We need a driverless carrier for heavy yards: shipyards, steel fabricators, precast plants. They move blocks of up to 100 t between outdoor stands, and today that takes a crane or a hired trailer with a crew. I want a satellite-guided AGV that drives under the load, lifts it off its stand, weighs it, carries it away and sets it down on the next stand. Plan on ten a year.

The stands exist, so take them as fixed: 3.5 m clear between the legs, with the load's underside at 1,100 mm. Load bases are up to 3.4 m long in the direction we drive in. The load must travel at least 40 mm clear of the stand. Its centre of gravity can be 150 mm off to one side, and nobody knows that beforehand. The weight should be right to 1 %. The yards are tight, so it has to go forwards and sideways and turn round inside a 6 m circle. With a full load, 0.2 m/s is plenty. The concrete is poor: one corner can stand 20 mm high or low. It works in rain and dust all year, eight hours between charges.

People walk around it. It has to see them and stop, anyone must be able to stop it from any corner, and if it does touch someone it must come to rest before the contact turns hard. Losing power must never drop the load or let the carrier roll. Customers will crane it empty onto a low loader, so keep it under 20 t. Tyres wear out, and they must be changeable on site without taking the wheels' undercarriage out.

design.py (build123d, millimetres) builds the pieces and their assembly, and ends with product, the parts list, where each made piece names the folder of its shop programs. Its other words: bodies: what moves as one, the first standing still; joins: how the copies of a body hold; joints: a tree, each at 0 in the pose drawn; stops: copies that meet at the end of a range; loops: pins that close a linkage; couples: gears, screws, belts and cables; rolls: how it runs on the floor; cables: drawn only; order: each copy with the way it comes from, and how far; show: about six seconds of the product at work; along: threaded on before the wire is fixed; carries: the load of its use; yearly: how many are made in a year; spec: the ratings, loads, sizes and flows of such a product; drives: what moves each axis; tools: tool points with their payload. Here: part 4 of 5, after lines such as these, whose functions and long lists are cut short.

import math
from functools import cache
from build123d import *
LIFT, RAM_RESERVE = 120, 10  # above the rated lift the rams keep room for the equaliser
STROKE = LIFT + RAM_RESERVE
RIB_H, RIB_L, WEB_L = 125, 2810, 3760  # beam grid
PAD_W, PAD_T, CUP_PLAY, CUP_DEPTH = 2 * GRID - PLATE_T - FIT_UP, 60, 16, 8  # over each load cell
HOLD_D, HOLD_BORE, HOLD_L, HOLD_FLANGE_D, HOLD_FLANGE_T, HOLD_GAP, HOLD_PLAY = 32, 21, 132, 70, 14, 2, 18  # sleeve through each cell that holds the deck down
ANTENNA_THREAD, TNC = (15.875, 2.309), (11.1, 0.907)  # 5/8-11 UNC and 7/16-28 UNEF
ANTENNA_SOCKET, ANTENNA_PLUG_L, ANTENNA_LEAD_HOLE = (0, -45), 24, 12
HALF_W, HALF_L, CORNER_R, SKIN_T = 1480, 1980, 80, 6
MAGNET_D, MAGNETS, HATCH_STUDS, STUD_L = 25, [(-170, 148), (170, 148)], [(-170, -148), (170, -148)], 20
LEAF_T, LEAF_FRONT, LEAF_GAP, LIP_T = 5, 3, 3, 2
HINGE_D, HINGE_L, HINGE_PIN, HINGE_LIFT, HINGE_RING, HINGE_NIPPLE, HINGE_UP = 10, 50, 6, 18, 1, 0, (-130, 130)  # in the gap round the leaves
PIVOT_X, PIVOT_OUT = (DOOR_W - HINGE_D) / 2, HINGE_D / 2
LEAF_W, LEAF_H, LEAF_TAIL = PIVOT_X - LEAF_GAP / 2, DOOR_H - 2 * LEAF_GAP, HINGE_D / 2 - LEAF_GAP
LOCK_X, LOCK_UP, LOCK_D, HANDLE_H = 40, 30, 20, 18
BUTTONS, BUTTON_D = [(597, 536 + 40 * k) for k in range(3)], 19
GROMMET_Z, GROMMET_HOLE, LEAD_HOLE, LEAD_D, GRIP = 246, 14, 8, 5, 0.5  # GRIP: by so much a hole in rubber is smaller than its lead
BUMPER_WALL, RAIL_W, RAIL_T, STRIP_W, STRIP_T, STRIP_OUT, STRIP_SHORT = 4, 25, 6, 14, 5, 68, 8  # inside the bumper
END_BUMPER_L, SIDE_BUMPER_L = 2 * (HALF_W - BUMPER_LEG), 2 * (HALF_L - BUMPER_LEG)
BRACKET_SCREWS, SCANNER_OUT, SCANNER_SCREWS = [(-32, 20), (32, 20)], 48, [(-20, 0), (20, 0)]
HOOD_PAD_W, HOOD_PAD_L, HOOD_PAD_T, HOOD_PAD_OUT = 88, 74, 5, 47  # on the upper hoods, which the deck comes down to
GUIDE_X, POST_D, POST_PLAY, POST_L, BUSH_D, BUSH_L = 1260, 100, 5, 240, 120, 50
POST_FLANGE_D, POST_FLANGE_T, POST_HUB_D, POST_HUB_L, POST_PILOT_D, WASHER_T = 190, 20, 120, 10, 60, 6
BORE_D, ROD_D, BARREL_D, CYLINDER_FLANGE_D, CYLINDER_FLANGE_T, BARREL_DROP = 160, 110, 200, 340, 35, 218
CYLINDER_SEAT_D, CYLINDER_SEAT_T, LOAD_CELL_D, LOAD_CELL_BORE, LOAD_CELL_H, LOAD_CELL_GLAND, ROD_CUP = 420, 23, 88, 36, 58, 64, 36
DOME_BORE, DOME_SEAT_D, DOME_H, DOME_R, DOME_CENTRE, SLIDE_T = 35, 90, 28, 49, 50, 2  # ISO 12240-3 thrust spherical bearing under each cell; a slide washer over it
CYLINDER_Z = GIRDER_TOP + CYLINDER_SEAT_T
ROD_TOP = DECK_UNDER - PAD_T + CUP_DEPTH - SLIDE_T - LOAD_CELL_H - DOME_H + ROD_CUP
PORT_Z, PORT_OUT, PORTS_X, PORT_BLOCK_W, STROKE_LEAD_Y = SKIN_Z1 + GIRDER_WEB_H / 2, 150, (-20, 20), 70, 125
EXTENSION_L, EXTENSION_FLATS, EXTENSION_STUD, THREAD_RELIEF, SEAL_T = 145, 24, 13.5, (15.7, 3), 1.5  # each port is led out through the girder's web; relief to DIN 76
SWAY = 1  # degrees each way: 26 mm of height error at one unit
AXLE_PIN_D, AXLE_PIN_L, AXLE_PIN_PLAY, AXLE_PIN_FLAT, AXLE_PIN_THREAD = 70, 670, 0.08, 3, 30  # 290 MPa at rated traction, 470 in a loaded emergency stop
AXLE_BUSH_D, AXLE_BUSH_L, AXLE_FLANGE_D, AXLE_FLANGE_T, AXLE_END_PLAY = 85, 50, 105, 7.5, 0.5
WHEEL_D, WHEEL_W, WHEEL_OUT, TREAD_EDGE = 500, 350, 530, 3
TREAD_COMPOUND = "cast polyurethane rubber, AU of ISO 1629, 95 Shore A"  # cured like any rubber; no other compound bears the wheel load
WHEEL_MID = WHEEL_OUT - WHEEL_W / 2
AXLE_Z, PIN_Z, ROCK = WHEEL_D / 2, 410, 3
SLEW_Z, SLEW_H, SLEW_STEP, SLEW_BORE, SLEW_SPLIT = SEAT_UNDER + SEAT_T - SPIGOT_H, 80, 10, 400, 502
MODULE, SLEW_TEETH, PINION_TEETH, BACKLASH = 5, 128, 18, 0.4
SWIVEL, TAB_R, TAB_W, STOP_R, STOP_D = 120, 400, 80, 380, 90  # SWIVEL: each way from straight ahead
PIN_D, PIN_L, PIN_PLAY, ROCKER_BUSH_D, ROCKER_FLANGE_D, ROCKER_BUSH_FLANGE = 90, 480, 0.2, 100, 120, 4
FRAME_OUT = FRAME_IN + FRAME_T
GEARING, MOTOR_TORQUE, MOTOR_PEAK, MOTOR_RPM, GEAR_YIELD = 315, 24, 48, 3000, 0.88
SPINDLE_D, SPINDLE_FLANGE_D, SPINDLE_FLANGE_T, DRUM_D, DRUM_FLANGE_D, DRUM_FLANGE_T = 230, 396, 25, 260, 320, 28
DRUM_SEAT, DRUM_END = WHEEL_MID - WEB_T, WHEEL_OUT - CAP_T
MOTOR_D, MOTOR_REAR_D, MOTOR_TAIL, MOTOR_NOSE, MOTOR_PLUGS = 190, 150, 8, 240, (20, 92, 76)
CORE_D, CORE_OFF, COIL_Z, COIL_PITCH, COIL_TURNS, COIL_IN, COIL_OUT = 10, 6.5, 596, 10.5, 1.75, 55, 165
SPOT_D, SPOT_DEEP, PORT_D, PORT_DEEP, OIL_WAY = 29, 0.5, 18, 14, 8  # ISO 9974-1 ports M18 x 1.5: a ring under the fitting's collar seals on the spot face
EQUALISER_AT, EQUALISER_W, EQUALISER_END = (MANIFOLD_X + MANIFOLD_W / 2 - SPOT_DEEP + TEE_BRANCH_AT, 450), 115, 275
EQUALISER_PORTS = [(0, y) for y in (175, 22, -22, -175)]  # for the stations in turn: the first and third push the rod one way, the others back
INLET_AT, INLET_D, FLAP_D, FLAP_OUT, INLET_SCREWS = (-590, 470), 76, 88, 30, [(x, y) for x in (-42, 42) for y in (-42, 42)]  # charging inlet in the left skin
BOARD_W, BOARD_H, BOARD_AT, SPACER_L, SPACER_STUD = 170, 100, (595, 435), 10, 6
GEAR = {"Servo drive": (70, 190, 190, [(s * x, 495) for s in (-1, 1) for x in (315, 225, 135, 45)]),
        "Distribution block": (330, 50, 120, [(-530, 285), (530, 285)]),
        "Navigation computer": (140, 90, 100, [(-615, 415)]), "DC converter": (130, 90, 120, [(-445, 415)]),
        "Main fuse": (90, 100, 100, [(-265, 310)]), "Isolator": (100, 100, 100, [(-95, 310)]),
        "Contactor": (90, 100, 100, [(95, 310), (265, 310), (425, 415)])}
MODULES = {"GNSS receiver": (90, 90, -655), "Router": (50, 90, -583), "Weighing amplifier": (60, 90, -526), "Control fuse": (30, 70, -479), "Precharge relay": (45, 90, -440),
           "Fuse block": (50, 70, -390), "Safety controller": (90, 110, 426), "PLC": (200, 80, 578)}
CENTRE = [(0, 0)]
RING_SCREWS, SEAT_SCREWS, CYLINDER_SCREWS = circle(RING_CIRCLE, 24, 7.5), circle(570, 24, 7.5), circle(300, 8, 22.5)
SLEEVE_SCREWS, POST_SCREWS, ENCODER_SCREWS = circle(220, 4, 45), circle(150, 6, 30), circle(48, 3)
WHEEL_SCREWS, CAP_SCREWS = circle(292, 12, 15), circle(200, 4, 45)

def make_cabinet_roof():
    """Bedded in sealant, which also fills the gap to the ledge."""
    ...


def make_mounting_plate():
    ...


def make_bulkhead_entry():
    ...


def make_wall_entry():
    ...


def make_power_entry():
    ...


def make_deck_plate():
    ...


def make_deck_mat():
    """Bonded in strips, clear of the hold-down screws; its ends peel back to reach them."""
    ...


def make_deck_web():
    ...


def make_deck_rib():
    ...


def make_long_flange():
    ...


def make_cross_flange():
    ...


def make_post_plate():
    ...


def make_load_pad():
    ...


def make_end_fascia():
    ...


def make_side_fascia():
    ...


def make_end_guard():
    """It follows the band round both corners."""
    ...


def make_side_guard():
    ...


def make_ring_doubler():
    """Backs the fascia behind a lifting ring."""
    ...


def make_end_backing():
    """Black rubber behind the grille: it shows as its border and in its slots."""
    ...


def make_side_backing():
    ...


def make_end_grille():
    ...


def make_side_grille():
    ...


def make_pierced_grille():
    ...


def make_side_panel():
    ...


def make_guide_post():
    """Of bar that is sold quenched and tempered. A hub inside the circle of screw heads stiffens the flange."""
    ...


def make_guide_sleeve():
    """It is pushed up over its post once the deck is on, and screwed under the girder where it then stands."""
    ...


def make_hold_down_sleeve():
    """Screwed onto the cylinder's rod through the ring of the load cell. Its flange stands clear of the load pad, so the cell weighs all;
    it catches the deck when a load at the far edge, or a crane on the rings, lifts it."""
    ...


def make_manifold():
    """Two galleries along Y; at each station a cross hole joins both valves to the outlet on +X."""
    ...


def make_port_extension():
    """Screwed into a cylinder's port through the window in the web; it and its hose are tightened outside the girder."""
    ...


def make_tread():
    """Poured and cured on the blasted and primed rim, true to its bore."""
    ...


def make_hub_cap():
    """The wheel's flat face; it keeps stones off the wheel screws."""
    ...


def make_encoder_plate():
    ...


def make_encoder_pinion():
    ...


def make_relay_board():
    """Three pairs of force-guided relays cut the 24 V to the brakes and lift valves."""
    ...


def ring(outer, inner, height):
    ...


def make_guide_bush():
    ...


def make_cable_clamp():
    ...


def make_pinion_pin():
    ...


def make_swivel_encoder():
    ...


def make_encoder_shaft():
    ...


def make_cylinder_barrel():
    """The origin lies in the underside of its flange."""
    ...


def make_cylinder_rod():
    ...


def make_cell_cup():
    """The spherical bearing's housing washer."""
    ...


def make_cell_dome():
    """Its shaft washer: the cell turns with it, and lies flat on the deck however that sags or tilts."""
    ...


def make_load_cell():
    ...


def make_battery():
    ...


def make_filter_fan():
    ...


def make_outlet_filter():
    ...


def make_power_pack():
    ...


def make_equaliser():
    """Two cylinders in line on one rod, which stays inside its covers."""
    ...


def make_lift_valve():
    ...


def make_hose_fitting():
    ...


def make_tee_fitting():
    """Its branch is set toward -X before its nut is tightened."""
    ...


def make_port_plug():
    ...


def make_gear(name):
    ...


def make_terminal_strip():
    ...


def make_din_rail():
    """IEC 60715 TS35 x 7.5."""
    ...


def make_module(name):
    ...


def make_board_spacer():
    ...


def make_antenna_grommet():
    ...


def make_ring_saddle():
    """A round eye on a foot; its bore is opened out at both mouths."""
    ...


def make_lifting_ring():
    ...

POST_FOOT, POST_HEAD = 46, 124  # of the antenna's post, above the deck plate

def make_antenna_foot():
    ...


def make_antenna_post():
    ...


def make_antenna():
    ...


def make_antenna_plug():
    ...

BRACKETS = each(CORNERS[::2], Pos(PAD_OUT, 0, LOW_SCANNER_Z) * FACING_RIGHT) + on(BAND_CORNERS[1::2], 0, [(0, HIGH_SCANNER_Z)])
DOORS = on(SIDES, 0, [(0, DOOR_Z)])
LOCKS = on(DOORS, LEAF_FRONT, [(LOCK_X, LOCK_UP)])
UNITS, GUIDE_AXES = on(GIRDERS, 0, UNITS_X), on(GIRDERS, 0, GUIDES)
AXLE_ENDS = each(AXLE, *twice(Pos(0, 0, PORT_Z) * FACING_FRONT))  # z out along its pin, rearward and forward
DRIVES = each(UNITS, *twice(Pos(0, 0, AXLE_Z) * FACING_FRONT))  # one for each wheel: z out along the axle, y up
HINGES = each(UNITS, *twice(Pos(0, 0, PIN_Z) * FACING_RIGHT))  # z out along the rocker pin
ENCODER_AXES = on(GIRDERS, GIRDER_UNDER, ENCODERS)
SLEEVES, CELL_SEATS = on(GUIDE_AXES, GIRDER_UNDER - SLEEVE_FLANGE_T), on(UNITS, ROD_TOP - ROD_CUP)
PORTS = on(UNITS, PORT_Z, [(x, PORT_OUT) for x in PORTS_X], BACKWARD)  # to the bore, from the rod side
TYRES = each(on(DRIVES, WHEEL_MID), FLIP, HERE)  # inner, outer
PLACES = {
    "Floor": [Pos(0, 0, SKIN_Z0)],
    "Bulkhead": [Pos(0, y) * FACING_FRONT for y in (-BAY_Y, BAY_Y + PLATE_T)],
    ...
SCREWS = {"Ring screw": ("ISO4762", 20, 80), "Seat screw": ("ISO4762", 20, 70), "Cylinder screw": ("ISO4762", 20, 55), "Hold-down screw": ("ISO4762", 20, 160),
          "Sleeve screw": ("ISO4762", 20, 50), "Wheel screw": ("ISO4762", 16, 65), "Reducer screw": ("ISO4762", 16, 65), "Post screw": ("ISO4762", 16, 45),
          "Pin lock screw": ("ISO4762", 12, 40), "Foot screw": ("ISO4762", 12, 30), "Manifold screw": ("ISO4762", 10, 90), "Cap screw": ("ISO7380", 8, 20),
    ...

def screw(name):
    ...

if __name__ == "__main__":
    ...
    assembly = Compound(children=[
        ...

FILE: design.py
        *[at * make_tread() for at in PLACES["Tread"]],  # Tread
        *[at * screw("Wheel screw") for at in PLACES["Wheel screw"]],  # Wheel screw
        *[at * make_hub_cap() for at in PLACES["Hub cap"]],  # Hub cap
        *[at * screw("Cap screw") for at in PLACES["Cap screw"]],  # Cap screw
        *[at * make_cable_clamp() for at in PLACES["Seat clamp"]],  # Seat clamp
        *[at * screw("Seat clamp screw") for at in PLACES["Seat clamp screw"]],  # Seat clamp screw
        *[at * make_cable_clamp() for at in PLACES["Girder clamp"]],  # Girder clamp
        *[at * screw("Girder clamp screw") for at in PLACES["Girder clamp screw"]],  # Girder clamp screw
        *[at * make_swivel_encoder() for at in PLACES["Swivel encoder"]],  # Swivel encoder
        *[at * make_encoder_shaft() for at in PLACES["Encoder shaft"]],  # Encoder shaft
        *[at * make_encoder_plate() for at in PLACES["Encoder plate"]],  # Encoder plate
        *[at * screw("Encoder screw") for at in PLACES["Encoder screw"]],  # Encoder screw
        *[at * screw("Encoder plate screw") for at in PLACES["Encoder plate screw"]],  # Encoder plate screw
        *[at * make_encoder_pinion() for at in PLACES["Encoder pinion"]],  # Encoder pinion
        *[at * make_pinion_pin() for at in PLACES["Pinion pin"]],  # Pinion pin
        *[at * make_cylinder_barrel() for at in PLACES["Cylinder barrel"]],  # Cylinder barrel
        *[at * make_cylinder_rod() for at in PLACES["Cylinder rod"]],  # Cylinder rod
        *[at * screw("Cylinder screw") for at in PLACES["Cylinder screw"]],  # Cylinder screw
        *[at * ring(22, PORT_D + 0.2, SEAL_T) for at in PLACES["Port seal"]],  # Port seal
        *[at * make_port_extension() for at in PLACES["Port extension"]],  # Port extension
        *[at * make_hose_fitting() for at in PLACES["Cylinder fitting"]],  # Cylinder fitting
        *[at * make_cell_cup() for at in PLACES["Cell cup"]],  # Cell cup
        *[at * make_cell_dome() for at in PLACES["Cell dome"]],  # Cell dome
        *[at * make_load_cell() for at in PLACES["Load cell"]],  # Load cell
        *[at * ring(LOAD_CELL_D + CUP_PLAY - 0.4, HOLD_D + HOLD_PLAY, SLIDE_T) for at in PLACES["Slide washer"]],  # Slide washer
        *[at * make_hold_down_sleeve() for at in PLACES["Hold-down sleeve"]],  # Hold-down sleeve
        *[at * screw("Hold-down screw") for at in PLACES["Hold-down screw"]],  # Hold-down screw
        *[at * make_guide_sleeve() for at in PLACES["Guide sleeve"]],  # Guide sleeve
        *[at * make_guide_bush() for at in PLACES["Guide bush"]],  # Guide bush
        *[at * ring(50, 21, WASHER_T) for at in PLACES["Sleeve washer"]],  # Sleeve washer
        *[at * screw("Sleeve screw") for at in PLACES["Sleeve screw"]],  # Sleeve screw
        *[at * make_guide_post() for at in PLACES["Guide post"]],  # Guide post
        *[at * screw("Post screw") for at in PLACES["Post screw"]],  # Post screw
        *[at * make_battery() for at in PLACES["Battery"]],  # Battery
        *[at * make_power_pack() for at in PLACES["Power pack"]],  # Power pack
        *[at * make_equaliser() for at in PLACES["Equaliser"]],  # Equaliser
        *[at * make_hose_fitting() for at in PLACES["Equaliser fitting"]],  # Equaliser fitting
        *[at * screw("Foot screw") for at in PLACES["Foot screw"]],  # Foot screw
        *[at * make_manifold() for at in PLACES["Manifold"]],  # Manifold
        *[at * screw("Manifold screw") for at in PLACES["Manifold screw"]],  # Manifold screw
        *[at * make_lift_valve() for at in PLACES["Lift valve"]],  # Lift valve
        *[at * make_tee_fitting() for at in PLACES["Tee fitting"]],  # Tee fitting
        *[at * make_hose_fitting() for at in PLACES["Hose fitting"]],  # Hose fitting
        *[at * make_port_plug() for at in PLACES["Port plug"]],  # Port plug
        *[at * make_mounting_plate() for at in PLACES["Mounting plate"]],  # Mounting plate
        *[at * screw("Mounting screw") for at in PLACES["Mounting screw"]],  # Mounting screw
        *[at * make_gear("Servo drive") for at in PLACES["Servo drive"]],  # Servo drive
        *[at * make_gear("Distribution block") for at in PLACES["Distribution block"]],  # Distribution block
        *[at * make_gear("Navigation computer") for at in PLACES["Navigation computer"]],  # Navigation computer
        *[at * make_gear("DC converter") for at in PLACES["DC converter"]],  # DC converter
        *[at * make_gear("Main fuse") for at in PLACES["Main fuse"]],  # Main fuse
        *[at * make_gear("Isolator") for at in PLACES["Isolator"]],  # Isolator
        *[at * make_gear("Contactor") for at in PLACES["Contactor"]],  # Contactor
        *[at * screw("Gear screw") for at in PLACES["Gear screw"]],  # Gear screw
        *[at * make_din_rail() for at in PLACES["DIN rail"]],  # DIN rail
        *[at * screw("Rail screw") for at in PLACES["Rail screw"]],  # Rail screw
        *[at * make_module("GNSS receiver") for at in PLACES["GNSS receiver"]],  # GNSS receiver
        *[at * make_module("Router") for at in PLACES["Router"]],  # Router
        *[at * make_module("Safety controller") for at in PLACES["Safety controller"]],  # Safety controller
        *[at * make_module("Weighing amplifier") for at in PLACES["Weighing amplifier"]],  # Weighing amplifier
        *[at * make_module("Control fuse") for at in PLACES["Control fuse"]],  # Control fuse
        *[at * make_module("Precharge relay") for at in PLACES["Precharge relay"]],  # Precharge relay
        *[at * make_module("Fuse block") for at in PLACES["Fuse block"]],  # Fuse block
        *[at * make_module("PLC") for at in PLACES["PLC"]],  # PLC
        *[at * make_board_spacer() for at in PLACES["Board spacer"]],  # Board spacer
        *[at * make_relay_board() for at in PLACES["Relay board"]],  # Relay board
        *[at * screw("Board screw") for at in PLACES["Board screw"]],  # Board screw
        *[at * make_terminal_strip() for at in PLACES["Terminal strip"]],  # Terminal strip
        *[at * screw("Terminal screw") for at in PLACES["Terminal screw"]],  # Terminal screw
        *[at * make_bulkhead_entry() for at in PLACES["Bulkhead entry"]],  # Bulkhead entry
        *[at * make_wall_entry() for at in PLACES["Wall entry"]],  # Wall entry
        *[at * make_power_entry() for at in PLACES["Power entry"]],  # Power entry
        *[at * make_filter_fan() for at in PLACES["Filter fan"]],  # Filter fan
        *[at * make_outlet_filter() for at in PLACES["Outlet filter"]],  # Outlet filter
        *[at * screw("Filter screw") for at in PLACES["Filter screw"]],  # Filter screw
        *[at * make_cabinet_roof() for at in PLACES["Cabinet roof"]],  # Cabinet roof
        *[at * screw("Roof screw") for at in PLACES["Roof screw"]],  # Roof screw
        *[at * make_deck_plate() for at in PLACES["Deck plate"]],  # Deck plate
        *[at * make_deck_mat() for at in PLACES["Deck mat"]],  # Deck mat
        *[at * make_deck_rib() for at in PLACES["Deck rib"]],  # Deck rib
        *[at * make_deck_web() for at in PLACES["Deck web"]],  # Deck web
        *[at * make_load_pad() for at in PLACES["Load pad"]],  # Load pad
        *[at * make_long_flange() for at in PLACES["Long flange"]],  # Long flange
        *[at * make_cross_flange() for at in PLACES["Cross flange"]],  # Cross flange
        *[at * make_post_plate() for at in PLACES["Post plate"]],  # Post plate
        *[at * make_end_fascia() for at in PLACES["End fascia"]],  # End fascia
        *[at * make_side_fascia() for at in PLACES["Side fascia"]],  # Side fascia
        *[at * make_ring_doubler() for at in PLACES["Ring doubler"]],  # Ring doubler
        *[at * make_end_guard() for at in PLACES["End guard"]],  # End guard
        *[at * make_side_guard() for at in PLACES["Side guard"]],  # Side guard
        *[at * make_ring_saddle() for at in PLACES["Ring saddle"]],  # Ring saddle
        *[at * screw("Saddle screw") for at in PLACES["Saddle screw"]],  # Saddle screw
        *[at * make_lifting_ring() for at in PLACES["Lifting ring"]],  # Lifting ring
        *[at * make_end_backing() for at in PLACES["End backing"]],  # End backing
        *[at * make_side_backing() for at in PLACES["Side backing"]],  # Side backing
        *[at * make_end_grille() for at in PLACES["End grille"]],  # End grille
        *[at * make_side_grille() for at in PLACES["Side grille"]],  # Side grille
        *[at * make_pierced_grille() for at in PLACES["Pierced grille"]],  # Pierced grille
        *[at * make_side_panel() for at in PLACES["Side panel"]],  # Side panel
        *[at * make_antenna_foot() for at in PLACES["Antenna foot"]],  # Antenna foot
        *[at * make_antenna_post() for at in PLACES["Antenna post"]],  # Antenna post
        *[at * make_antenna() for at in PLACES["GNSS antenna"]],  # GNSS antenna
        *[at * make_antenna_plug() for at in PLACES["Antenna plug"]],  # Antenna plug
        *[at * make_antenna_grommet() for at in PLACES["Antenna grommet"]],  # Antenna grommet
    ])


# ================================================================ product
def copies(name, k=0, of=1):
    """The copies of a piece, or the k-th of so many equal shares of them."""
    count = len(PLACES[name])
    return [f"{name}-{i + 1}" for i in range(k * count // of, (k + 1) * count // of)]


def share(k, of, *names):
    return [copy for name in names for copy in copies(name, k, of)]


def paired(how, first, *others):
    """Joins each copy of the more numerous piece to its own copy of the other."""
    joins = []
    for other in others:
        of = min(len(PLACES[first]), len(PLACES[other]))
        joins += [[a, b, how] for k in range(of) for a in copies(first, k, of) for b in copies(other, k, of)]
    return joins


def crossed(how, first, *others, of=1):
    """Joins every copy of the first to every copy of the others, within each of so many shares."""
    return [[a, b, how] for k in range(of) for a in copies(first, k, of) for b in share(k, of, *others)]


def point(place, at=(0, 0, 0)):
    return [round(v, 3) + 0 for v in (place * Pos(*at)).position]


def direction(place, way):
    return [round(v, 5) + 0 for v in (place * Pos(*way)).position - place.position]


def made(material, finish, *names):
    return {name: {"folder": name.lower().replace(" ", "_").replace("-", "_"), "material": material, "finish": finish} for name in names}


def bought(name, grams=None, finish="steel", material="steel", **more):
    return {"bought": name, "finish": finish, "material": material, **({"grams": grams} if grams else {}), **more}


def thread(d, pitch, z0, z1, at=CENTRE, male=False):
    return [{"male": male, "d": d, "pitch": pitch, "from": [x, y, z0], "to": [x, y, z1]} for x, y in at]


S355, S235, ALLOY, ALUMINIUM, EPDM = "structural steel S355", "mild steel S235", "alloy steel 42CrMo4", "aluminium 5052-H32", "rubber EPDM"
IRON, BRONZE, ACETAL, FREE_CUTTING = "ductile iron", "phosphor bronze", "acetal (POM)", "free-cutting steel 11SMnPb30"
WHITE, BLUE, GREY, BLACK, WHEEL_GREY, RED = "#e9ebee paint", "#1478d2 paint", "#4a4f55 paint", "black paint", "#93a3b3 paint", "#d8261c"
SLEWING_RING = "slewing ring bearing, four-point ball, sealed, 400 x 650 x 80, external gear module 5, 128 teeth"
WHEEL_DRIVE = (f"wheel drive: planetary reducer {GEARING}:1 in an oil bath, 7000 N m rated, 14000 N m peak, wheel bearings for 180 kN; servo motor 80 V 5 kW, "
               f"{MOTOR_TORQUE} N m up to 2000 rpm, peak {MOTOR_PEAK} N m, {MOTOR_RPM} rpm at most, with absolute encoder and 24 V spring brake 35 N m")
CYLINDER = (f"hydraulic cylinder 160/110 x {STROKE}, double acting, 250 bar, with hose-burst valve, 200 bar shock valve, a pilot-operated check valve on the rod side "
            "and a built-in position sensor, 24 V, 4-20 mA")
CELL_BEARING = "thrust spherical plain bearing GE35-AW, 35 x 90 x 28, PTFE lined, 390 kN"
OIL_FREE = "oil-free bronze bush with graphite plugs"
ENCODER = "absolute multi-turn encoder 58 mm, 24 V, CANopen"
DOOR_HINGE = "weld-on bullet hinge 10 x 50, 18 kg a pair"
LOCK = "quarter-turn lever lock for cabinets"
STOP, SCANNER = "emergency stop button 22 mm, 40 mm head, two NC contacts 24 V, IP67 before and behind the panel", "laser scanner 270 degrees, 24 V 3 W"

PIECES = {
    **made(S355, WHITE, "Floor", "Bulkhead", "Spine", "Girder bottom", "Girder web", "Diaphragm", "Girder top", "Ring seat", "Cylinder seat", "Stop post", "Long beam",
           "Deck plate", "Deck rib", "Deck web", "Load pad", "Long flange", "Cross flange", "Post plate", "End fascia", "Side fascia", "Ring doubler",
           "Rear spine", "Cradle", "Axle bearer", "Beam cap", "Axle bottom", "Axle web", "Axle boss", "Axle top", "Axle stop"),
    **made(S235, WHITE, "Cable tray", "Lead shelf", "Cabinet wall", "Cabinet roof", "End skin", "Right skin", "Left skin", "Corner panel", "Corner shelf", "End ledge", "Side ledge",
           "Band corner", "Tapped band corner", "Hatch frame", "Hatch cover", "Door frame", "Door rebate", "Plain leaf", "Lock leaf", "Door lip", "Scanner pad",
           "End guard", "Side guard"),
    **made(S235, BLUE, "End band", "Side band"),
    **made(S355, BLACK, "Scanner bracket"), "Upper scanner bracket": {"folder": "scanner_bracket", "material": S355, "finish": WHITE},
    **made(S235, "zinc steel", "Mounting plate", "Encoder plate"),
    **made(S355, GREY, "Hinge seat", "Hinge lug", "Cross plate", "Side plate", "Guide sleeve"),
    **made(IRON, WHEEL_GREY, "Rim"), **made(S235, WHEEL_GREY, "Hub cap"),
    **made(S355, "blackened steel", "Manifold"),
    **made(ALLOY, "chrome", "Guide post"),
    **made(ALLOY, "blackened steel", "Rocker pin", "Hold-down sleeve"), **made(ALLOY, "chrome", "Axle pin"),
    "Port extension": {"folder": "port_extension", "material": FREE_CUTTING, "finish": "zinc steel",
                       "threads": thread(PORT_D, 1.5, -THREAD_RELIEF[1], -EXTENSION_STUD, male=True) + thread(PORT_D, 1.5, EXTENSION_L, EXTENSION_L - PORT_DEEP)},
    **made(BRONZE, "bronze", "Rocker bush"),
    **made(ACETAL, "white plastic", "Encoder pinion"),
    **made("PA12", BLUE, "Button box"),
    **made(ALUMINIUM, WHITE, "End grille", "Side grille", "Pierced grille", "Side panel"),
    **made("aluminium 6061-T6", "aluminium", "End rail", "Side rail"),
    **made(EPDM, "black rubber", "Deck mat", "End backing", "Side backing", "End bumper", "Side bumper", "Bumper corner", "Bulkhead entry", "Wall entry", "Power entry"),
    "Tread": {"folder": "tread", "material": "rubber", "compound": TREAD_COMPOUND, "finish": "#c5d49a plastic"},
    **made("FR4", "green plastic", "Relay board"),
    **{name: {"bought": f"{standard} M{d}x{length}"} for name, (standard, d, length) in SCREWS.items()},
    "Hatch magnet": {"bought": f"MAGNET {MAGNET_D}x{SKIN_T}"},
    "Slewing inner ring": bought(SLEWING_RING, 36000),
    "Slewing outer ring": bought(SLEWING_RING, 59000, threads=thread(20, 2.5, 0, 42, SEAT_SCREWS)),
    "Reducer housing": bought(WHEEL_DRIVE, 55000, GREY),
    "Reducer output": bought(WHEEL_DRIVE, 57000, GREY, threads=thread(16, 2, DRUM_SEAT, DRUM_SEAT - DRUM_FLANGE_T, WHEEL_SCREWS) + thread(8, 1.25, DRUM_END, DRUM_END - 20, CAP_SCREWS)),
    "Reducer input": bought(WHEEL_DRIVE, 3000), "Servo motor": bought(WHEEL_DRIVE, 20000, BLACK), "Motor rotor": bought(WHEEL_DRIVE, 8000),
    **{name: bought(f"cable clamp block for four leads of {CORE_D} mm", 45, "black plastic", "PA6") for name in ("Seat clamp", "Girder clamp")},
    "Pinion pin": bought("slotted spring pin ISO 8752 3 x 24, heavy duty, 6.32 kN", 0.8, material="spring steel"),
    "Sleeve washer": bought("clamping washer DIN 6340, 21 x 50 x 6, hardened", 76, "blackened steel"),
    "Hatch stud": bought("weld stud M8 x 20, ISO 13918 PT, steel 4.8, copper plated", 7, "copper", threads=thread(8, 1.25, 2, STUD_L, male=True)),
    "Hatch nut": bought("serrated flange nut M8, class 8, zinc plated, DIN 6923", 7.9, "zinc steel", threads=thread(8, 1.25, 0, 8)),
    "Door gasket": bought("hollow D seal 10 x 5, EPDM, self-adhesive, joined to a frame; 30 N/m when squeezed by 1 mm", 38, "black rubber", EPDM),
    "Grease nipple": bought("grease nipple DIN 71412 M10 x 1", 7, threads=thread(10, 1, 0, -6, male=True)),
    "Swivel encoder": bought(ENCODER, 300, BLACK, "aluminium", threads=thread(4, 0.7, 0, 9, ENCODER_SCREWS)), "Encoder shaft": bought(ENCODER, 30),
    "Guide bush": bought(f"{OIL_FREE} {POST_D} x {BUSH_D} x {BUSH_L}", 1250, "bronze", "bronze"),
    "Axle bush": bought(f"{OIL_FREE} {AXLE_PIN_D} x {AXLE_BUSH_D} x {AXLE_BUSH_L}, flange {AXLE_FLANGE_D}, 100 MPa", 850, "bronze", "bronze"),
    "Cylinder barrel": bought(CYLINDER, 50000, GREY, threads=[{"male": False, "d": PORT_D, "pitch": 1.5, "from": [x, PORT_OUT, PORT_Z - CYLINDER_Z],
                                                               "to": [x, PORT_OUT - PORT_DEEP, PORT_Z - CYLINDER_Z]} for x in PORTS_X]),
    "Cylinder rod": bought(CYLINDER, 20000, "chrome", threads=thread(20, 2.5, ROD_TOP - CYLINDER_Z - ROD_CUP, ROD_TOP - CYLINDER_Z - ROD_CUP - 48)),
    "Port seal": bought("copper sealing ring DIN 7603 A 18 x 22 x 1.5", 1.6, "copper", "copper"),
    "Cell cup": bought(CELL_BEARING, 480), "Cell dome": bought(CELL_BEARING, 470),
    "Slide washer": bought("PTFE-lined steel thrust washer 50 x 104 x 2, 250 MPa", 95),
    "Load cell": bought(f"ring load cell 50 t, {LOAD_CELL_D} x {LOAD_CELL_BORE} x {LOAD_CELL_H}, ground faces, 10 V bridge", 2200, "stainless steel", "stainless steel"),
    "Battery": bought("LiFePO4 battery pack 83 V 960 Ah in a steel case, with back-up fuse, contactor, switched and fused charging port, BMS protection, insulation monitor and thermistors; "
                      "the BMS has its own standby supply and a key input for an on/off button", 750000, GREY),
    "Power pack": bought("hydraulic power pack 80 V DC 5.5 kW, 20 L/min, 160 bar, with 60 L tank, filter and relief valve", 165000, GREY),
    "Equaliser": bought("tandem hydraulic cylinder 80/40 x 70 with through rod, foot mounted, 250 bar, with position sensor 24 V, 4-20 mA", 32000, GREY,
                        threads=thread(PORT_D, 1.5, EQUALISER_W, EQUALISER_W - PORT_DEEP, EQUALISER_PORTS)),
    "Lift valve": bought("proportional cartridge poppet valve 2/2, normally shut, double blocking: it seals and meters both ways, 24 V 20 W, M20 x 1.5", 380, BLACK,
                         threads=thread(20, 1.5, 0, -11, male=True)),
    **{name: bought("hydraulic hose fitting DN8, M18 x 1.5 with sealing ring, ISO 9974-2", 70, "zinc steel", threads=thread(18, 1.5, 0, -11, male=True))
       for name in ("Hose fitting", "Cylinder fitting", "Equaliser fitting")},
    "Tee fitting": bought("adjustable hydraulic run tee DN8, M18 x 1.5 with sealing ring", 170, "zinc steel", threads=thread(18, 1.5, 0, -11, male=True)),
    "Port plug": bought("screw plug M18 x 1.5 with sealing ring, ISO 9974-4", 35, "zinc steel", threads=thread(18, 1.5, 0, -11, male=True)),
    "Servo drive": bought("servo drive 80 V, 80 A, 160 A peak, with safe torque off and CANopen", 2600, "aluminium", "aluminium"),
    "Distribution block": bought("distribution block 80 V 630 A, two poles, a fuse at each outlet", 2500, "grey plastic", "PA6"),
    "Navigation computer": bought("fanless navigation computer with IMU, 24 V 40 W", 1500, "aluminium", "aluminium"),
    "DC converter": bought("isolated DC converter 80 V to 24 V 25 A", 1400, "aluminium", "aluminium"),
    "Charging inlet": bought("charging inlet 80 V 320 A with pilot contacts and sprung flap, finger safe, IP55", 700, "black plastic", "PA6"),
    "Main fuse": bought("fuse 630 A 150 V DC in its covered holder", 600, "black plastic", "PA6"),
    "Control fuse": bought("fuse 16 A 150 V DC in its holder", 120, "black plastic", "PA6"),
    "Fuse block": bought("fuse block 24 V 40 A, ten ways with returns, blade fuses: one of 15 A, three of 5 A and six of 4 A", 200, "black plastic", "PA6"),
    "Precharge relay": bought("precharge relay 120 V DC with 22 ohm 100 W resistor and 6 A fuse, coil 24 V", 300, "black plastic", "PA6"),
    "Filter fan": bought("filter fan 24 V 60 W, 550 m3/h, IP55, with guard and thermostat", 3400, "grey plastic", "ABS"),
    "Outlet filter": bought("outlet filter for 292 x 292, IP55", 900, "grey plastic", "ABS"),
    "Isolator": bought("battery isolator switch 630 A 120 V DC", 800, RED + " plastic", "PA6"),
    "Contactor": bought("DC contactor 630 A 120 V with mirror contact, coil 24 V", 900, "black plastic", "PA6"),
    "GNSS receiver": bought("dual-antenna RTK GNSS receiver 24 V 5 W", 500, "grey plastic", "PC"), "Router": bought("industrial radio router 24 V 6 W", 350, "grey plastic", "PC"),
    "Safety controller": bought("safety controller 24 V 8 W", 550, "yellow plastic", "PC"), "PLC": bought("PLC 24 V 20 W with CANopen, analogue and valve outputs", 900, "grey plastic", "PC"),
    "Weighing amplifier": bought("four-channel weighing amplifier 24 V 4 W", 300, "grey plastic", "PC"),
    "DIN rail": bought("DIN rail TS35 x 7.5", 115, "zinc steel"),
    "Terminal strip": bought("terminal strip, 20 sensor ways, 24 V 10 A", 900, "grey plastic", "PA6"),
    "Board spacer": bought("hexagon standoff M3 x 10, male and female", 2, "brass", "brass", threads=thread(3, 0.5, 0, -SPACER_STUD, male=True) + thread(3, 0.5, SPACER_L, SPACER_L - 7)),
    "Hinge pin": bought(DOOR_HINGE, 18.5, WHITE, S235), "Hinge socket": bought(DOOR_HINGE, 10.6, WHITE, S235), "Hinge ring": bought(DOOR_HINGE, 0.43, "brass", "brass"),
    "Lock housing": bought(LOCK, 50, "chrome", "zinc", threads=thread(LOCK_D, 1.5, -LEAF_T, -14, male=True)), "Lock handle": bought(LOCK, 140, "chrome", "zinc"),
    "Lock cam": bought(LOCK, 25), "Lock nut": bought("lock nut M20 x 1.5", 9, threads=thread(LOCK_D, 1.5, 0, 5)),
    "Push button": bought("push button 19 mm, 24 V, IP67", 30, "stainless steel", "stainless steel", threads=thread(BUTTON_D, 1, 0, -18, male=True)),
    "Push button nut": bought("panel nut M19 x 1", 5, threads=thread(BUTTON_D, 1, 0, 4)),
    "Stop button": bought(STOP, 35, RED + " plastic", "PA6", threads=thread(22, 1.5, 0, -20, male=True)),
    "Stop contacts": bought(STOP, 70, "black plastic", "PA6", threads=thread(22, 1.5, -12, -21)),
    "Beacon": bought("LED beacon with sounder 24 V 3 W, 22 mm stud", 130, RED + " plastic", "PC", threads=thread(22, 1.5, 0, -30, male=True)),
    "Device nut": bought("panel nut M22 x 1.5", 3, "black plastic", "PA6", threads=thread(22, 1.5, 0, 6)),
    "Grommet": bought("rubber grommet 14 x 5, 6 mm panel", 2, "black rubber", EPDM), "Blind grommet": bought("blind rubber grommet 14, 6 mm panel", 2, "black rubber", EPDM),
    "Lead bush": bought("rubber grommet sleeve 8 x 5", 1, "black rubber", EPDM),
    "Scanner": bought(SCANNER, 110, "#1478d2 plastic", "aluminium", threads=thread(3, 0.5, 0, 8, SCANNER_SCREWS)), "Scanner window": bought(SCANNER, 40, "black plastic", "PC"),
    "End contact strip": bought(f"safety contact strip switch {END_BUMPER_L - 2 * STRIP_SHORT} mm, 24 V", 285, "black rubber", "TPE"),
    "Side contact strip": bought(f"safety contact strip switch {SIDE_BUMPER_L - 2 * STRIP_SHORT} mm, 24 V", 395, "black rubber", "TPE"),
    "Corner contact strip": bought("safety contact strip switch 370 mm, 24 V, 8k2", 40, "black rubber", "TPE"),
    "Hood pad": bought(f"pressure-sensitive safety switch pad {HOOD_PAD_W} x {HOOD_PAD_L} x {HOOD_PAD_T}, 24 V, 8k2, switches at 25 N", 35, "black rubber", "TPE"),
    "Ring saddle": bought("bolt-on lifting point 10 t for four M20 screws: forged saddle", 3300, WHITE),
    "Lifting ring": bought("bolt-on lifting point 10 t for four M20 screws: forged D-ring", 2400, RED + " paint"),
    "Radio antenna": bought("stud antenna for Wi-Fi and LTE, 34 mm, two leads", 40, "black plastic", "ASA", threads=thread(GROMMET_HOLE, 1, 0, -16, male=True)),
    "Antenna nut": bought("panel nut M14 x 1", 5, threads=thread(GROMMET_HOLE, 1, 0, 5)),
    "Antenna foot": bought("magnet foot for antennas 115 mm, 5/8-11", 900, BLACK, "magnet", threads=thread(*ANTENNA_THREAD, POST_FOOT, POST_FOOT - 22)),
    "Antenna post": bought("antenna post 78 mm, 5/8-11", 230, "stainless steel", "stainless steel",
                           threads=thread(*ANTENNA_THREAD, POST_FOOT, POST_FOOT - 18, male=True) + thread(*ANTENNA_THREAD, POST_HEAD, POST_HEAD + 18, male=True)),
    "GNSS antenna": bought("GNSS survey antenna 155 mm, TNC, 5 V", 400, "white plastic", "ASA", threads=thread(*ANTENNA_THREAD, 0, 22) + thread(*TNC, 6, 16, [ANTENNA_SOCKET], True)),
    "Antenna plug": bought("TNC plug for 5 mm coaxial cable", 12, "chrome", "brass", threads=thread(*TNC, 16, 6)),
    "Antenna grommet": bought("domed rubber grommet 12 x 5, 12 mm panel", 4, "black rubber", EPDM),
}

DECK_WELDMENT = ("Deck plate", "Deck rib", "Deck web", "Load pad", "Long flange", "Cross flange", "Post plate", "End fascia", "Side fascia", "End guard", "Side guard", "Ring doubler")
RAM, CELL_PARTS = ("Cylinder rod", "Cell cup", "Hold-down sleeve", "Hold-down screw"), ("Load cell", "Cell dome")
BODIES = {"chassis": ["Floor-1"],
          "deck": share(0, 1, *DECK_WELDMENT, "Ring saddle", "Saddle screw", "Deck mat", "End backing", "Side backing", "End grille", "Side grille", "Pierced grille", "Side panel",
                        "Antenna foot", "Antenna post", "GNSS antenna", "Antenna plug", "Antenna grommet", "Guide post", "Post screw", "Slide washer") + share(0, 2, *RAM, *CELL_PARTS)}
# Each cylinder has its own two valves and position sensor, and can be moved alone by about 10 mm to level the load; here the front two and the deck are one slide
# It travels with the deck between 20 mm and its rated lift. The axle then follows the ground, and the equaliser keeps the sums of the pressures on both diagonals
# equal: its 35 mm each way take up the axle's whole sway, and all four cylinders share the roll of a load that stands off centre.
# Load chart, for 30 t on a unit: load x (1/4 + side offset / 2980 + end offset / 5480) stays under 26.2 t. To the side that is 100 t at 35 mm, 80 t at 230, 60 t at 550.
# Against tipping, whatever the load: side offset / 2980 + end offset / 5480 stays under 0.19.
# The PLC weighs the load on its stand, moves the vehicle under its centre of gravity, and neither lifts nor travels outside the chart.
JOINTS = [{"name": "lift", "type": "slide", "on": "chassis", "moves": "deck", "at": point(UNITS[0], (0, 0, CYLINDER_Z)), "axis": [0, 0, 1], "range": [0, STROKE]}]
STOPS = [{"joint": "lift", "at": at, "between": ["Cylinder rod-1", "Cylinder barrel-1"]} for at in (0, STROKE)]
COUPLES = []
# The pump's motor gives 140 bar for good, and the relief valve opens at 160. It has no brake: the poppet valves shut without power and hold the oil
LIFT_AREA = len(UNITS) * math.pi * BORE_D ** 2 / 4
DRIVEN = [{"joint": "lift", "by": ["Cylinder barrel-1", "Cylinder rod-1"], "rated": round(14 * LIFT_AREA, -3), "peak": round(16 * LIFT_AREA, -3), "speed": 4, "brake": True}]


def hinge(name, parent, members, place, way=(0, 0, 1), **more):
    BODIES[name] = members
    JOINTS.append({"name": name, "type": "hinge", "on": parent, "moves": name, "at": point(place), "axis": direction(place, way), **more})


hinge("axle", "chassis", share(0, 1, "Axle bottom", "Axle web", "Axle boss", "Axle top", "Axle pin", "Axle lock screw", "Axle stop", "Axle stop screw")
      + share(1, 2, "Diaphragm", "Ring seat", "Cylinder seat", "Stop post", "Slewing inner ring", "Ring screw", "Girder clamp", "Girder clamp screw", "Swivel encoder",
              "Encoder plate", "Encoder screw", "Encoder plate screw", "Cylinder barrel", "Cylinder screw", "Port seal", "Port extension", "Cylinder fitting",
              "Guide sleeve", "Guide bush", "Sleeve washer", "Sleeve screw"),
      AXLE_ENDS[0], range=[-SWAY, SWAY], after={"lift": LIFT / 2}, holds_by="load")  # level on a flat floor; it follows warped ground
STOPS += [{"joint": "axle", "at": s * SWAY, "between": [stop, ledge]} for s, stop, ledge in zip((1, -1), copies("Axle stop"), reversed(copies("Side ledge")))]
CARRIERS, LOOPS = ["chassis", "chassis", "axle", "axle"], []  # the body that each unit is on
for k in (2, 3):  # as the axle sways, its cells slide under the deck, and its rams tilt on the domes and move in and out, guided at piston and gland
    cell, ram, centre, ends = f"cell {k + 1}", f"ram {k + 1}", CELL_SEATS[k] * Pos(0, 0, DOME_CENTRE), [-CUP_PLAY / 2, CUP_PLAY / 2]
    BODIES[cell] = share(k, 4, *CELL_PARTS)
    JOINTS.append({"name": cell, "type": "slide", "on": "deck", "moves": cell, "at": point(centre), "axis": [1, 0, 0], "range": ends})
    STOPS += [{"joint": cell, "at": at, "between": share(k, 4, "Load cell", "Load pad")} for at in ends]
    hinge(ram, cell, share(k, 4, *RAM), centre, (0, 1, 0))
    LOOPS += [{"between": ["axle", ram], "type": "slot", "along": [0, 0, 1], "axis": [0, 1, 0], "at": point(UNITS[k], (0, 0, z))} for z in (CYLINDER_Z - BARREL_DROP + 55, CYLINDER_Z)]
for k, unit in enumerate(UNITS):
    swivel, rocker, n = f"swivel {k + 1}", f"rocker {k + 1}", k + 1
    hinge(swivel, CARRIERS[k], share(k, 4, "Slewing outer ring", "Hinge seat", "Seat screw", "Hinge lug", "Rocker pin", "Pin lock screw", "Grease nipple", "Seat clamp", "Seat clamp screw"),
          unit * Pos(0, 0, SLEW_Z + SLEW_H / 2), range=[90 - SWIVEL, 90 + SWIVEL])  # no motor of its own: its two wheels turn it, and their brakes hold it
    hinge(f"encoder {n}", CARRIERS[k], share(k, 4, "Encoder shaft", "Encoder pinion", "Pinion pin"), ENCODER_AXES[k])
    hinge(rocker, swivel, share(k, 4, "Side plate", "Cross plate", "Rocker bush", "Reducer housing", "Reducer screw", "Servo motor"), HINGES[2 * k],
          range=[-ROCK, ROCK], holds_by="load")  # level on a flat floor; it swings over ruts and bumps
    STOPS += [{"joint": swivel, "at": 90 + s * SWIVEL, "between": [f"Hinge seat-{n}", post]} for s, post in zip((1, -1), copies("Stop post", k, 4))]
    STOPS += [{"joint": rocker, "at": s * ROCK, "between": [plate, f"Hinge seat-{n}"]} for s, plate in zip((-1, 1), copies("Side plate", k, 4))]
    COUPLES.append({"follows": f"encoder {n}", "drive": swivel, "ratio": -SLEW_TEETH / PINION_TEETH, "between": [f"Encoder pinion-{n}", f"Slewing outer ring-{n}"]})

for k, drive in enumerate(DRIVES):
    rocker, n = f"rocker {k // 2 + 1}", k + 1
    hinge(f"wheel {n}", rocker, share(k, 8, "Reducer output", "Rim", "Tread", "Wheel screw", "Hub cap", "Cap screw"), drive * Pos(0, 0, WHEEL_MID))
    hinge(f"rotor {n}", rocker, share(k, 8, "Motor rotor", "Reducer input"), drive * Pos(0, 0, MOTOR_NOSE))
    COUPLES.append({"follows": f"rotor {n}", "drive": f"wheel {n}", "ratio": -GEARING, "between": [f"Reducer input-{n}", f"Reducer output-{n}"], "unit": True})
    DRIVEN.append({"joint": f"wheel {n}", "by": [f"Servo motor-{n}", f"Motor rotor-{n}"], "rated": round(MOTOR_TORQUE * GEARING * GEAR_YIELD, -1),
                   "peak": round(MOTOR_PEAK * GEARING * GEAR_YIELD, -2), "speed": round(MOTOR_RPM * 6 / GEARING), "brake": True})
# The leaves open until the plain one meets the skin or the charging inlet, and the other's handle the skin; wide open, they lift off their pins.
PLAIN_OPEN = [180 + math.degrees(math.atan((2 * PIVOT_OUT - LEAF_FRONT - out) / reach)) for out, reach in ((0, LEAF_W), (FLAP_OUT, -INLET_AT[0] - FLAP_D / 2 - PIVOT_X))]
LOCK_OPEN = 180 - math.degrees(math.asin((HANDLE_H + LEAF_FRONT - 2 * PIVOT_OUT) / (PIVOT_X - LOCK_X + 10)))
SKINS = ("Right skin", "Left skin")
for k, door in enumerate(DOORS):
    plain, locking, latch, n = f"plain leaf {k + 1}", f"lock leaf {k + 1}", f"latch {k + 1}", k + 1
    hinge(locking, "chassis", share(k, 2, "Lock leaf", "Door lip", "Lock housing", "Lock nut") + copies("Hinge socket", 2 * k + 1, 4), PLACES["Lock leaf"][k], (0, -1, 0),
          range=[0, LOCK_OPEN], after={latch: 90}, holds_by="hand", lifts_off=True)
    hinge(plain, "chassis", copies("Plain leaf", k, 2) + copies("Hinge socket", 2 * k, 4), PLACES["Plain leaf"][k], (0, -1, 0),
          range=[0, PLAIN_OPEN[k]], after={latch: 90, locking: 90}, holds_by="hand", lifts_off=True)
    hinge(latch, locking, share(k, 2, "Lock handle", "Lock cam"), LOCKS[k], range=[0, 90], holds_by=[f"Lock handle-{n}", f"Lock housing-{n}"])
    STOPS += [{"joint": name, "at": 0, "between": [f"{copy}-{n}", gasket]} for name, copy, gasket in zip((plain, locking), ("Plain leaf", "Lock leaf"), copies("Door gasket", k, 2))]
    STOPS += [{"joint": plain, "at": PLAIN_OPEN[k], "between": [f"Plain leaf-{n}", ("Right skin-1", "Charging inlet-1")[k]]},
              {"joint": locking, "at": LOCK_OPEN, "between": [f"Lock handle-{n}", f"{SKINS[k]}-1"]}]
for k, place in enumerate(PLACES["Lifting ring"]):  # a crane lifts the empty vehicle by a spreader frame, with the slings upright
    hinge(f"lifting ring {k + 1}", "deck", copies("Lifting ring", k, 4), place, (1, 0, 0), slack=True)

JOINS = [
    *crossed("weld", "Floor", "Bulkhead", "Cabinet wall", *SKINS), *crossed("weld", "Bulkhead", "Cabinet wall", "Long beam", *SKINS),
    *[[spine, copy, "weld"] for k, (spine, top) in enumerate((("Spine-1", "Girder bottom-1"), ("Rear spine-1", "Cradle-1"))) for copy in share(k, 2, "Bulkhead", "End skin", "Cable tray") + [top]],
    *[["Cradle-1", copy, "weld"] for copy in share(1, 2, "Bulkhead", "End skin") + copies("Axle bearer")], *paired("press", "Axle bush", "Axle bearer"),
    *paired("weld", "Cable tray", "Bulkhead", "Lead shelf"), *[[f"{SKINS[side]}-1", shelf, "weld"] for side, shelf in zip((0, 1, 1, 0), copies("Lead shelf"))],
    *[[f"{girder} {plate}-1", copy, "weld"] for k, girder in enumerate(("Girder", "Axle")) for plate, seats in (("bottom", ("Ring seat", "Stop post")), ("top", ("Cylinder seat",)))
      for copy in copies(f"{girder} web") + share(k, 2, "Diaphragm", *seats)],
    *crossed("weld", "Girder bottom", "Long beam", *SKINS), *[[web, copy, "weld"] for web in copies("Girder web") for copy in copies("Diaphragm", 0, 2)],
    *[[web, copy, "weld"] for web, end in zip(copies("Axle web"), (2, 3, 3, 2)) for copy in copies("Diaphragm", end, 4)], *paired("weld", "Axle boss", "Axle web", "Axle bottom", "Axle top"),
    *[[beam, "Girder web-2", "weld"] for beam in copies("Long beam")], *paired("weld", "Long beam", "Beam cap"),
    *crossed("weld", "End skin", *SKINS), *paired("weld", "End skin", "Corner panel", "End ledge", "Scanner pad"), *paired("weld", "Corner panel", "Corner shelf"),
    *[[skin, f"Corner panel-{n}", "weld"] for skin, corners in zip(share(0, 1, *SKINS), ((1, 4), (2, 3))) for n in corners],
    *[[skin, copy, "weld"] for k, skin in enumerate(share(0, 1, *SKINS)) for copy in share(k, 2, "Side ledge", "Door frame", "Door rebate") + copies("Hatch frame", 2 + k, 4)],
    *[[skin, copy, "weld"] for k, skin in enumerate(copies("End skin")) for copy in copies("Hatch frame", k, 4)],
    *paired("weld", "End ledge", "End band", "Band corner", "Tapped band corner"), *paired("weld", "Side ledge", "Side band"), *crossed("weld", "End ledge", "Side ledge"),
    *paired("weld", "End band", "Band corner", "Tapped band corner"), *paired("weld", "Door frame", "Hinge pin"), *paired("weld", "Lock leaf", "Door lip"),
    *[[f"{('Plain', 'Lock')[i // 2 % 2]} leaf-{i // 4 + 1}", socket, "weld"] for i, socket in enumerate(copies("Hinge socket"))], *paired("glue", "Door rebate", "Door gasket"),
    *paired("glue", "Hatch frame", "Hatch magnet"), *paired("magnet", "Hatch cover", "Hatch magnet"), *paired("weld", "Hatch cover", "Hatch stud"),
    *paired("glue", "End skin", "Bumper corner"), *paired("glue", "Bumper corner", "Corner contact strip"),
    *paired("glue", "End bumper", "End contact strip"), *paired("glue", "Side bumper", "Side contact strip"),
    *paired("glue", "Bulkhead", "Bulkhead entry"), *paired("glue", "Cabinet wall", "Wall entry", "Power entry"), *paired("glue", "Cabinet roof", "Bulkhead", "Cabinet wall"),
    *[[panel, copy, "snap"] for panel, copy in zip(copies("Corner panel"), ("Grommet-1", "Blind grommet-1", "Grommet-2"))],
    *[[wall, bush, "press"] for wall, bush in zip(share(0, 1, "End skin", *SKINS) + sorted(2 * copies("Tapped band corner")), copies("Lead bush"))],
    *[["End fascia-1", copy, "snap"] for copy in copies("Antenna grommet")], *paired("glue", "Upper scanner bracket", "Hood pad"),
    *[[f"DIN rail-{1 + (x > 0)}", f"{name}-1", "snap"] for name, (w, depth, x) in MODULES.items()],
    *paired("weld", "Hinge seat", "Hinge lug"), *crossed("weld", "Side plate", "Cross plate", of=4), *paired("press", "Rocker bush", "Cross plate"),
    *paired("overmould", "Tread", "Rim"), *paired("press", "Guide bush", "Guide sleeve"), *paired("press", "Pinion pin", "Encoder pinion", "Encoder shaft"),
    *paired("weld", "End fascia", "End guard"), *paired("weld", "Side fascia", "Side guard"),
    *crossed("weld", "Deck plate", "Deck rib", "Deck web", "End fascia", "Side fascia", "Ring doubler"), *crossed("weld", "Deck rib", "Deck web", "Long flange"),
    *[[f"Long flange-{k // 2 + 1}", f"Deck web-{k + 1}", "weld"] for k in range(4)], *crossed("weld", "End fascia", "Side fascia"), *paired("weld", "Side fascia", "Ring doubler"),
    *crossed("weld", "Cross flange", "Long flange"), *[[copy, "Deck web-6", "weld"] for copy in copies("Cross flange")],
    *[[copy, f"Deck rib-{n}", "weld"] for k, ribs in enumerate(((6, 7), (3, 4))) for n in ribs for copy in share(k, 2, "Cross flange", "Post plate")],
    *[[pad, copy, "weld"] for pad, web, rib in zip(copies("Load pad"), (0, 2, 2, 0), (5, 5, 2, 2)) for copy in copies("Deck web")[web:web + 2] + copies("Deck rib")[rib:rib + 2]],
    *paired("glue", "Deck plate", "Deck mat"), *paired("glue", "End backing", "End fascia", "End grille"), *paired("glue", "Side backing", "Side fascia", "Side grille", "Side panel"),
    ["Side backing-1", "Pierced grille-1", "glue"],
    *paired("magnet", "Antenna foot", "Deck plate"), *paired("glue", "Load pad", "Slide washer"), *paired("rests", "Cell cup", "Cylinder rod"), *paired("rests", "Load cell", "Cell dome"),
    *paired("rests", "Load cell", "Slide washer")[:2],  # the deck lies on the cells, caught by the hold-down sleeves; the front ones are listed as one body with it
]

UP, DOWN = (0, 0, 1), (0, 0, -1)


def put(names, way, travel, k=0, of=1, pick=slice(None), singly=False):
    """Steps that bring in the copies of a piece from a direction in its own frame; the parts of a bought unit come together."""
    names, steps = names.split(" + "), {}
    places = dict(zip(copies(names[0]), PLACES[names[0]]))
    for i, copy in list(enumerate(copies(names[0], k, of)))[pick]:
        source = direction(places[copy], way)
        step = steps.setdefault(i if singly else tuple(source), {"put": [], "from": source, "travel": travel})
        step["put"] += [copies(name, k, of)[i] for name in names]
    return list(steps.values())


def screw_in(name, k=0, of=1):
    return put(name, UP, SCREWS[name][2] + 5, k, of)


def group(name, steps, source, travel):
    return [{"group": name, "steps": steps}, {"put": ["@" + name], "from": source, "travel": travel}]


def drive_steps(k):
    """Drive, tyres and cap go on from outside. Tyres are changed on the vehicle, jacked up and with the drum toward the spine: each in turn comes off there and is laid flat."""
    mine = {"k": k, "of": 8}
    tyres = [step for i in (2 * k, 2 * k + 1)
             for step in group(f"tyre {i + 1}", [*put("Rim", UP, 10, i, len(TYRES)), {"put": copies("Tread", i, len(TYRES)), "in_place": "poured"}], direction(DRIVES[k], UP), WHEEL_W)]
    return [*put("Reducer housing + Reducer output + Reducer input + Servo motor + Motor rotor", UP, FRAME_OUT, **mine), *screw_in("Reducer screw", **mine),
            *tyres, *screw_in("Wheel screw", **mine), *put("Hub cap", UP, 15, **mine), *screw_in("Cap screw", **mine)]


def unit_steps(k):
    mine = {"k": k, "of": 4}
    seat = [*put("Hinge seat", UP, 10, **mine), *put("Hinge lug", (0, -1, 0), 20, **mine), *put("Seat clamp", DOWN, 20, **mine), *screw_in("Seat clamp screw", **mine)]
    bogie = [*put("Cross plate", UP, 10, **mine), *put("Side plate", UP, 20, **mine), *put("Rocker bush", UP, 60, **mine), *drive_steps(2 * k), *drive_steps(2 * k + 1)]
    return [*group(f"seat {k + 1}", seat, list(DOWN), 600), *screw_in("Seat screw", **mine), *group(f"bogie {k + 1}", bogie, list(DOWN), 500),
            *put("Rocker pin", UP, PIN_L, **mine), *screw_in("Pin lock screw", **mine), *put("Grease nipple", UP, 10, **mine)]


def door_steps(k):
    """Each leaf is welded and painted aside, dropped onto its pins wide open, and swung shut."""
    mine = {"k": k, "of": 2}
    plain = [*put("Plain leaf", UP, 10, **mine), *put("Hinge socket", UP, 15, 2 * k, 4)]
    locking = [*put("Lock leaf", UP, 10, **mine), *put("Hinge socket", UP, 15, 2 * k + 1, 4), *put("Door lip", UP, 10, **mine),
               *put("Lock housing + Lock handle", UP, 25, **mine), *put("Lock nut", DOWN, 20, **mine)]
    steps = put("Door gasket", UP, 20, **mine) + put("Hinge ring", (0, 1, 0), HINGE_LIFT + 2, **mine)
    for name, parts in (("Plain leaf", plain), ("Lock leaf", locking)):
        place, title = PLACES[name][k], f"{name.lower()} {k + 1}"
        steps += [{"group": title, "steps": parts}, {"put": ["@" + title], "turn": {"at": point(place), "axis": direction(place, (0, -1, 0)), "angle": 175},
                                                     "path": [[0, 0, HINGE_LIFT + 2], direction(place, (0, 0, 30))]}]
    return steps + put("Lock cam", DOWN, 10, **mine)


def bumper_steps(side, length, k):
    mine = {"k": k, "of": 2}
    steps = [*put(f"{side} bumper", UP, 10, **mine), *put(f"{side} rail", (1, 0, 0), length, **mine), *put(f"{side} contact strip", (1, 0, 0), length, **mine)]
    return group(f"{side.lower()} bumper {k + 1}", steps, direction(PLACES[f"{side} rail"][k], UP), 20)


def scanner_steps(k):
    mine = {"k": k, "of": 4}
    steps = [*put(("Scanner bracket", "Upper scanner bracket")[k // 2], UP, 10, k % 2, 2), *put("Scanner + Scanner window", (0, -1, 0), 70, **mine), *screw_in("Scanner screw", **mine)]
    return [*group(f"scanner {k + 1}", steps, direction(BRACKETS[k], UP), 60), *screw_in("Bracket screw", **mine)]


def encoder_steps(k):
    mine = {"k": k, "of": 4}
    return group(f"encoder {k + 1}", [*put("Swivel encoder + Encoder shaft", UP, 10, **mine), *put("Encoder plate", DOWN, 40, **mine), *screw_in("Encoder screw", **mine),
                                      *put("Encoder pinion", DOWN, 30, **mine), *put("Pinion pin", UP, 30, **mine)], list(DOWN), 600)


def pair(name, first, second, way, travel, source, k, of):
    """Two pieces are joined on the bench and brought in as one."""
    steps = [*put(first, UP, 10, k, of), *put(second, way, travel, k, of)]
    return group(f"{name} {k + 1}", steps, direction(PLACES[first][k], source), 200)


def girder_steps(k, girder):
    mine = {"k": k, "of": 2}
    return [*put(f"{girder} bottom", UP, 20), *put("Ring seat", UP, 20, **mine), *put("Stop post", DOWN, 20, **mine), *put("Diaphragm", (0, 1, 0), 20, **mine),
            *(put("Axle boss", UP, 20) + put("Axle web", UP, 20) if k else put("Girder web", (0, 1, 0), 100) + put("Long beam", (0, 1, 0), 120) + put("Beam cap", DOWN, 20)),
            *put(f"{girder} top", UP, 20), *put("Cylinder seat", UP, 20, **mine)]


DECK_STEPS = [
    *put("Deck plate", UP, 10), *put("Deck rib", (0, -1, 0), 20), *put("Deck web", (0, -1, 0), RIB_H + 10), *put("Load pad", DOWN, RIB_H),
    *put("Long flange", DOWN, 20), *put("Cross flange", DOWN, 30), *put("Post plate", DOWN, 30), *put("Ring doubler", UP, 20), *put("Side fascia", UP, 20), *put("End fascia", UP, 200),
    *put("End guard", DOWN, 30), *put("Side guard", DOWN, 30), *put("Ring saddle + Lifting ring", UP, 20), *screw_in("Saddle screw"), *put("Guide post", DOWN, 20), *screw_in("Post screw"),
    *put("End backing", UP, 10), *put("Side backing", (0, -1, 0), 10), *put("End grille", UP, 10), *put("Side grille", UP, 10), *put("Pierced grille", UP, 10), *put("Side panel", UP, 10),
    *put("Antenna grommet", UP, 15), *put("Slide washer", DOWN, 20),
]
ORDER = [
    # the chassis is welded
    *put("Floor", UP, 10), *put("Cabinet wall", (0, 1, 0), 20), *put("Bulkhead", (0, 1, 0), 600), *put("Spine", (1, 0, 0), 20), *put("Rear spine", (1, 0, 0), 20),
    *put("Cable tray", UP, 100), *put("Lead shelf", UP, 20), *put("Cradle", UP, 100), *put("Axle bearer", (0, 1, 0), 20), *girder_steps(0, "Girder"),
    *put("Corner panel", UP, 20), *put("Corner shelf", (1, 0, 0), 20), *put("Right skin", UP, 20), *put("Left skin", UP, 20), *put("End skin", UP, 230),
    *put("Hatch frame", DOWN, 20), *put("Door rebate", DOWN, 20), *put("Door frame", UP, 10), *put("Hinge pin", UP, 15), *put("Scanner pad", (1, 0, 0), 20),
    *put("Side ledge", UP, 10), *put("End ledge", UP, 10), *put("Band corner", (0, 1, 0), 20), *put("Tapped band corner", (0, 1, 0), 20), *put("End band", UP, 20), *put("Side band", UP, 20),
    # painted; the axle, welded and painted aside, is lowered between its bearers and pinned from the middle bay
    *put("Axle bush", DOWN, AXLE_BUSH_L), *group("axle", girder_steps(1, "Axle"), list(UP), 500), *put("Axle pin", DOWN, AXLE_PIN_L + 10), *screw_in("Axle lock screw"),
    *put("Axle stop", (-1, 0, 0), 60), *screw_in("Axle stop screw"),
    # fitted out round the body
    *[step for k in range(2) for step in door_steps(k)], *put("Push button", UP, 40), *put("Push button nut", DOWN, 35, singly=True),
    *put("Button box", UP, 40), *screw_in("Box screw"), *put("Stop button", UP, 50), *put("Beacon", UP, 60), *put("Device nut", DOWN, 30), *put("Stop contacts", DOWN, 20),
    *put("Grommet", UP, 10), *put("Blind grommet", UP, 10), *put("Radio antenna", UP, 20), *put("Antenna nut", DOWN, 15), *put("Lead bush", DOWN, 40, singly=True),
    *[step for k in range(2) for step in bumper_steps("End", END_BUMPER_L, k) + bumper_steps("Side", SIDE_BUMPER_L, k)],
    *put("Bumper screw", UP, 120, singly=True), *[step for k in range(4) for step in pair("bumper corner", "Bumper corner", "Corner contact strip", DOWN, 35, DOWN, k, 4)],
    *[step for k in range(4) for step in scanner_steps(k)], *put("Hood pad", UP, 10), *put("Charging inlet", UP, 80), *screw_in("Inlet screw"),
    *put("Filter fan", UP, 140), *put("Outlet filter", UP, 35), *screw_in("Filter screw"),
    # on stands, from below
    *put("Girder clamp", DOWN, 60), *screw_in("Girder clamp screw"), *put("Slewing inner ring + Slewing outer ring", DOWN, 600, singly=True), *screw_in("Ring screw"),
    *[step for k in range(4) for step in encoder_steps(k)], *screw_in("Encoder plate screw"),
    *[step for k in range(4) for step in unit_steps(k)],
    # from above
    *group("valve block", [*put("Manifold", UP, 10), *put("Lift valve", UP, 40), *put("Tee fitting", UP, 15), *put("Hose fitting", UP, 15), *put("Port plug", UP, 15)], list(UP), 900),
    *screw_in("Manifold screw"), *group("equaliser", [*put("Equaliser", UP, 10), *put("Equaliser fitting", UP, 15)], list(UP), 900),
    *put("Power pack", UP, 900), *put("Battery", UP, 900), *screw_in("Foot screw"),
    *put("Bulkhead entry", (0, 1, 0), 20), *put("Wall entry", DOWN, 20), *put("Power entry", DOWN, 20), *put("Terminal strip", UP, 20), *put("Terminal screw", UP, 100),
    *group("panel", [*put("Mounting plate", UP, 10), *[step for name in GEAR for step in put(name, UP, 20)], *screw_in("Gear screw"), *put("DIN rail", UP, 10), *screw_in("Rail screw"),
                     *[step for name in MODULES for step in put(name, UP, 20)], *put("Board spacer", UP, 10), *put("Relay board", UP, 10), *screw_in("Board screw")], list(UP), 850),
    *screw_in("Mounting screw"), *put("Cabinet roof", UP, 20), *screw_in("Roof screw"),
    *put("Cylinder barrel + Cylinder rod", UP, 260, singly=True), *screw_in("Cylinder screw"),
    *[step for k in range(len(PORTS)) for step in pair("port", "Port extension", "Port seal", DOWN, 20, UP, k, len(PORTS))], *put("Cylinder fitting", UP, 15),
    *put("Cell cup + Cell dome", UP, 50), *put("Load cell", UP, 20),
    # the deck goes on
    *group("deck", DECK_STEPS, list(UP), 300), *put("Hold-down sleeve", UP, 130), *screw_in("Hold-down screw"), *put("Deck mat", UP, 10),
    *[step for k in range(4) for step in pair("guide", "Guide sleeve", "Guide bush", UP, 60, DOWN, k, 4)], *put("Sleeve washer", DOWN, 10), *screw_in("Sleeve screw"),
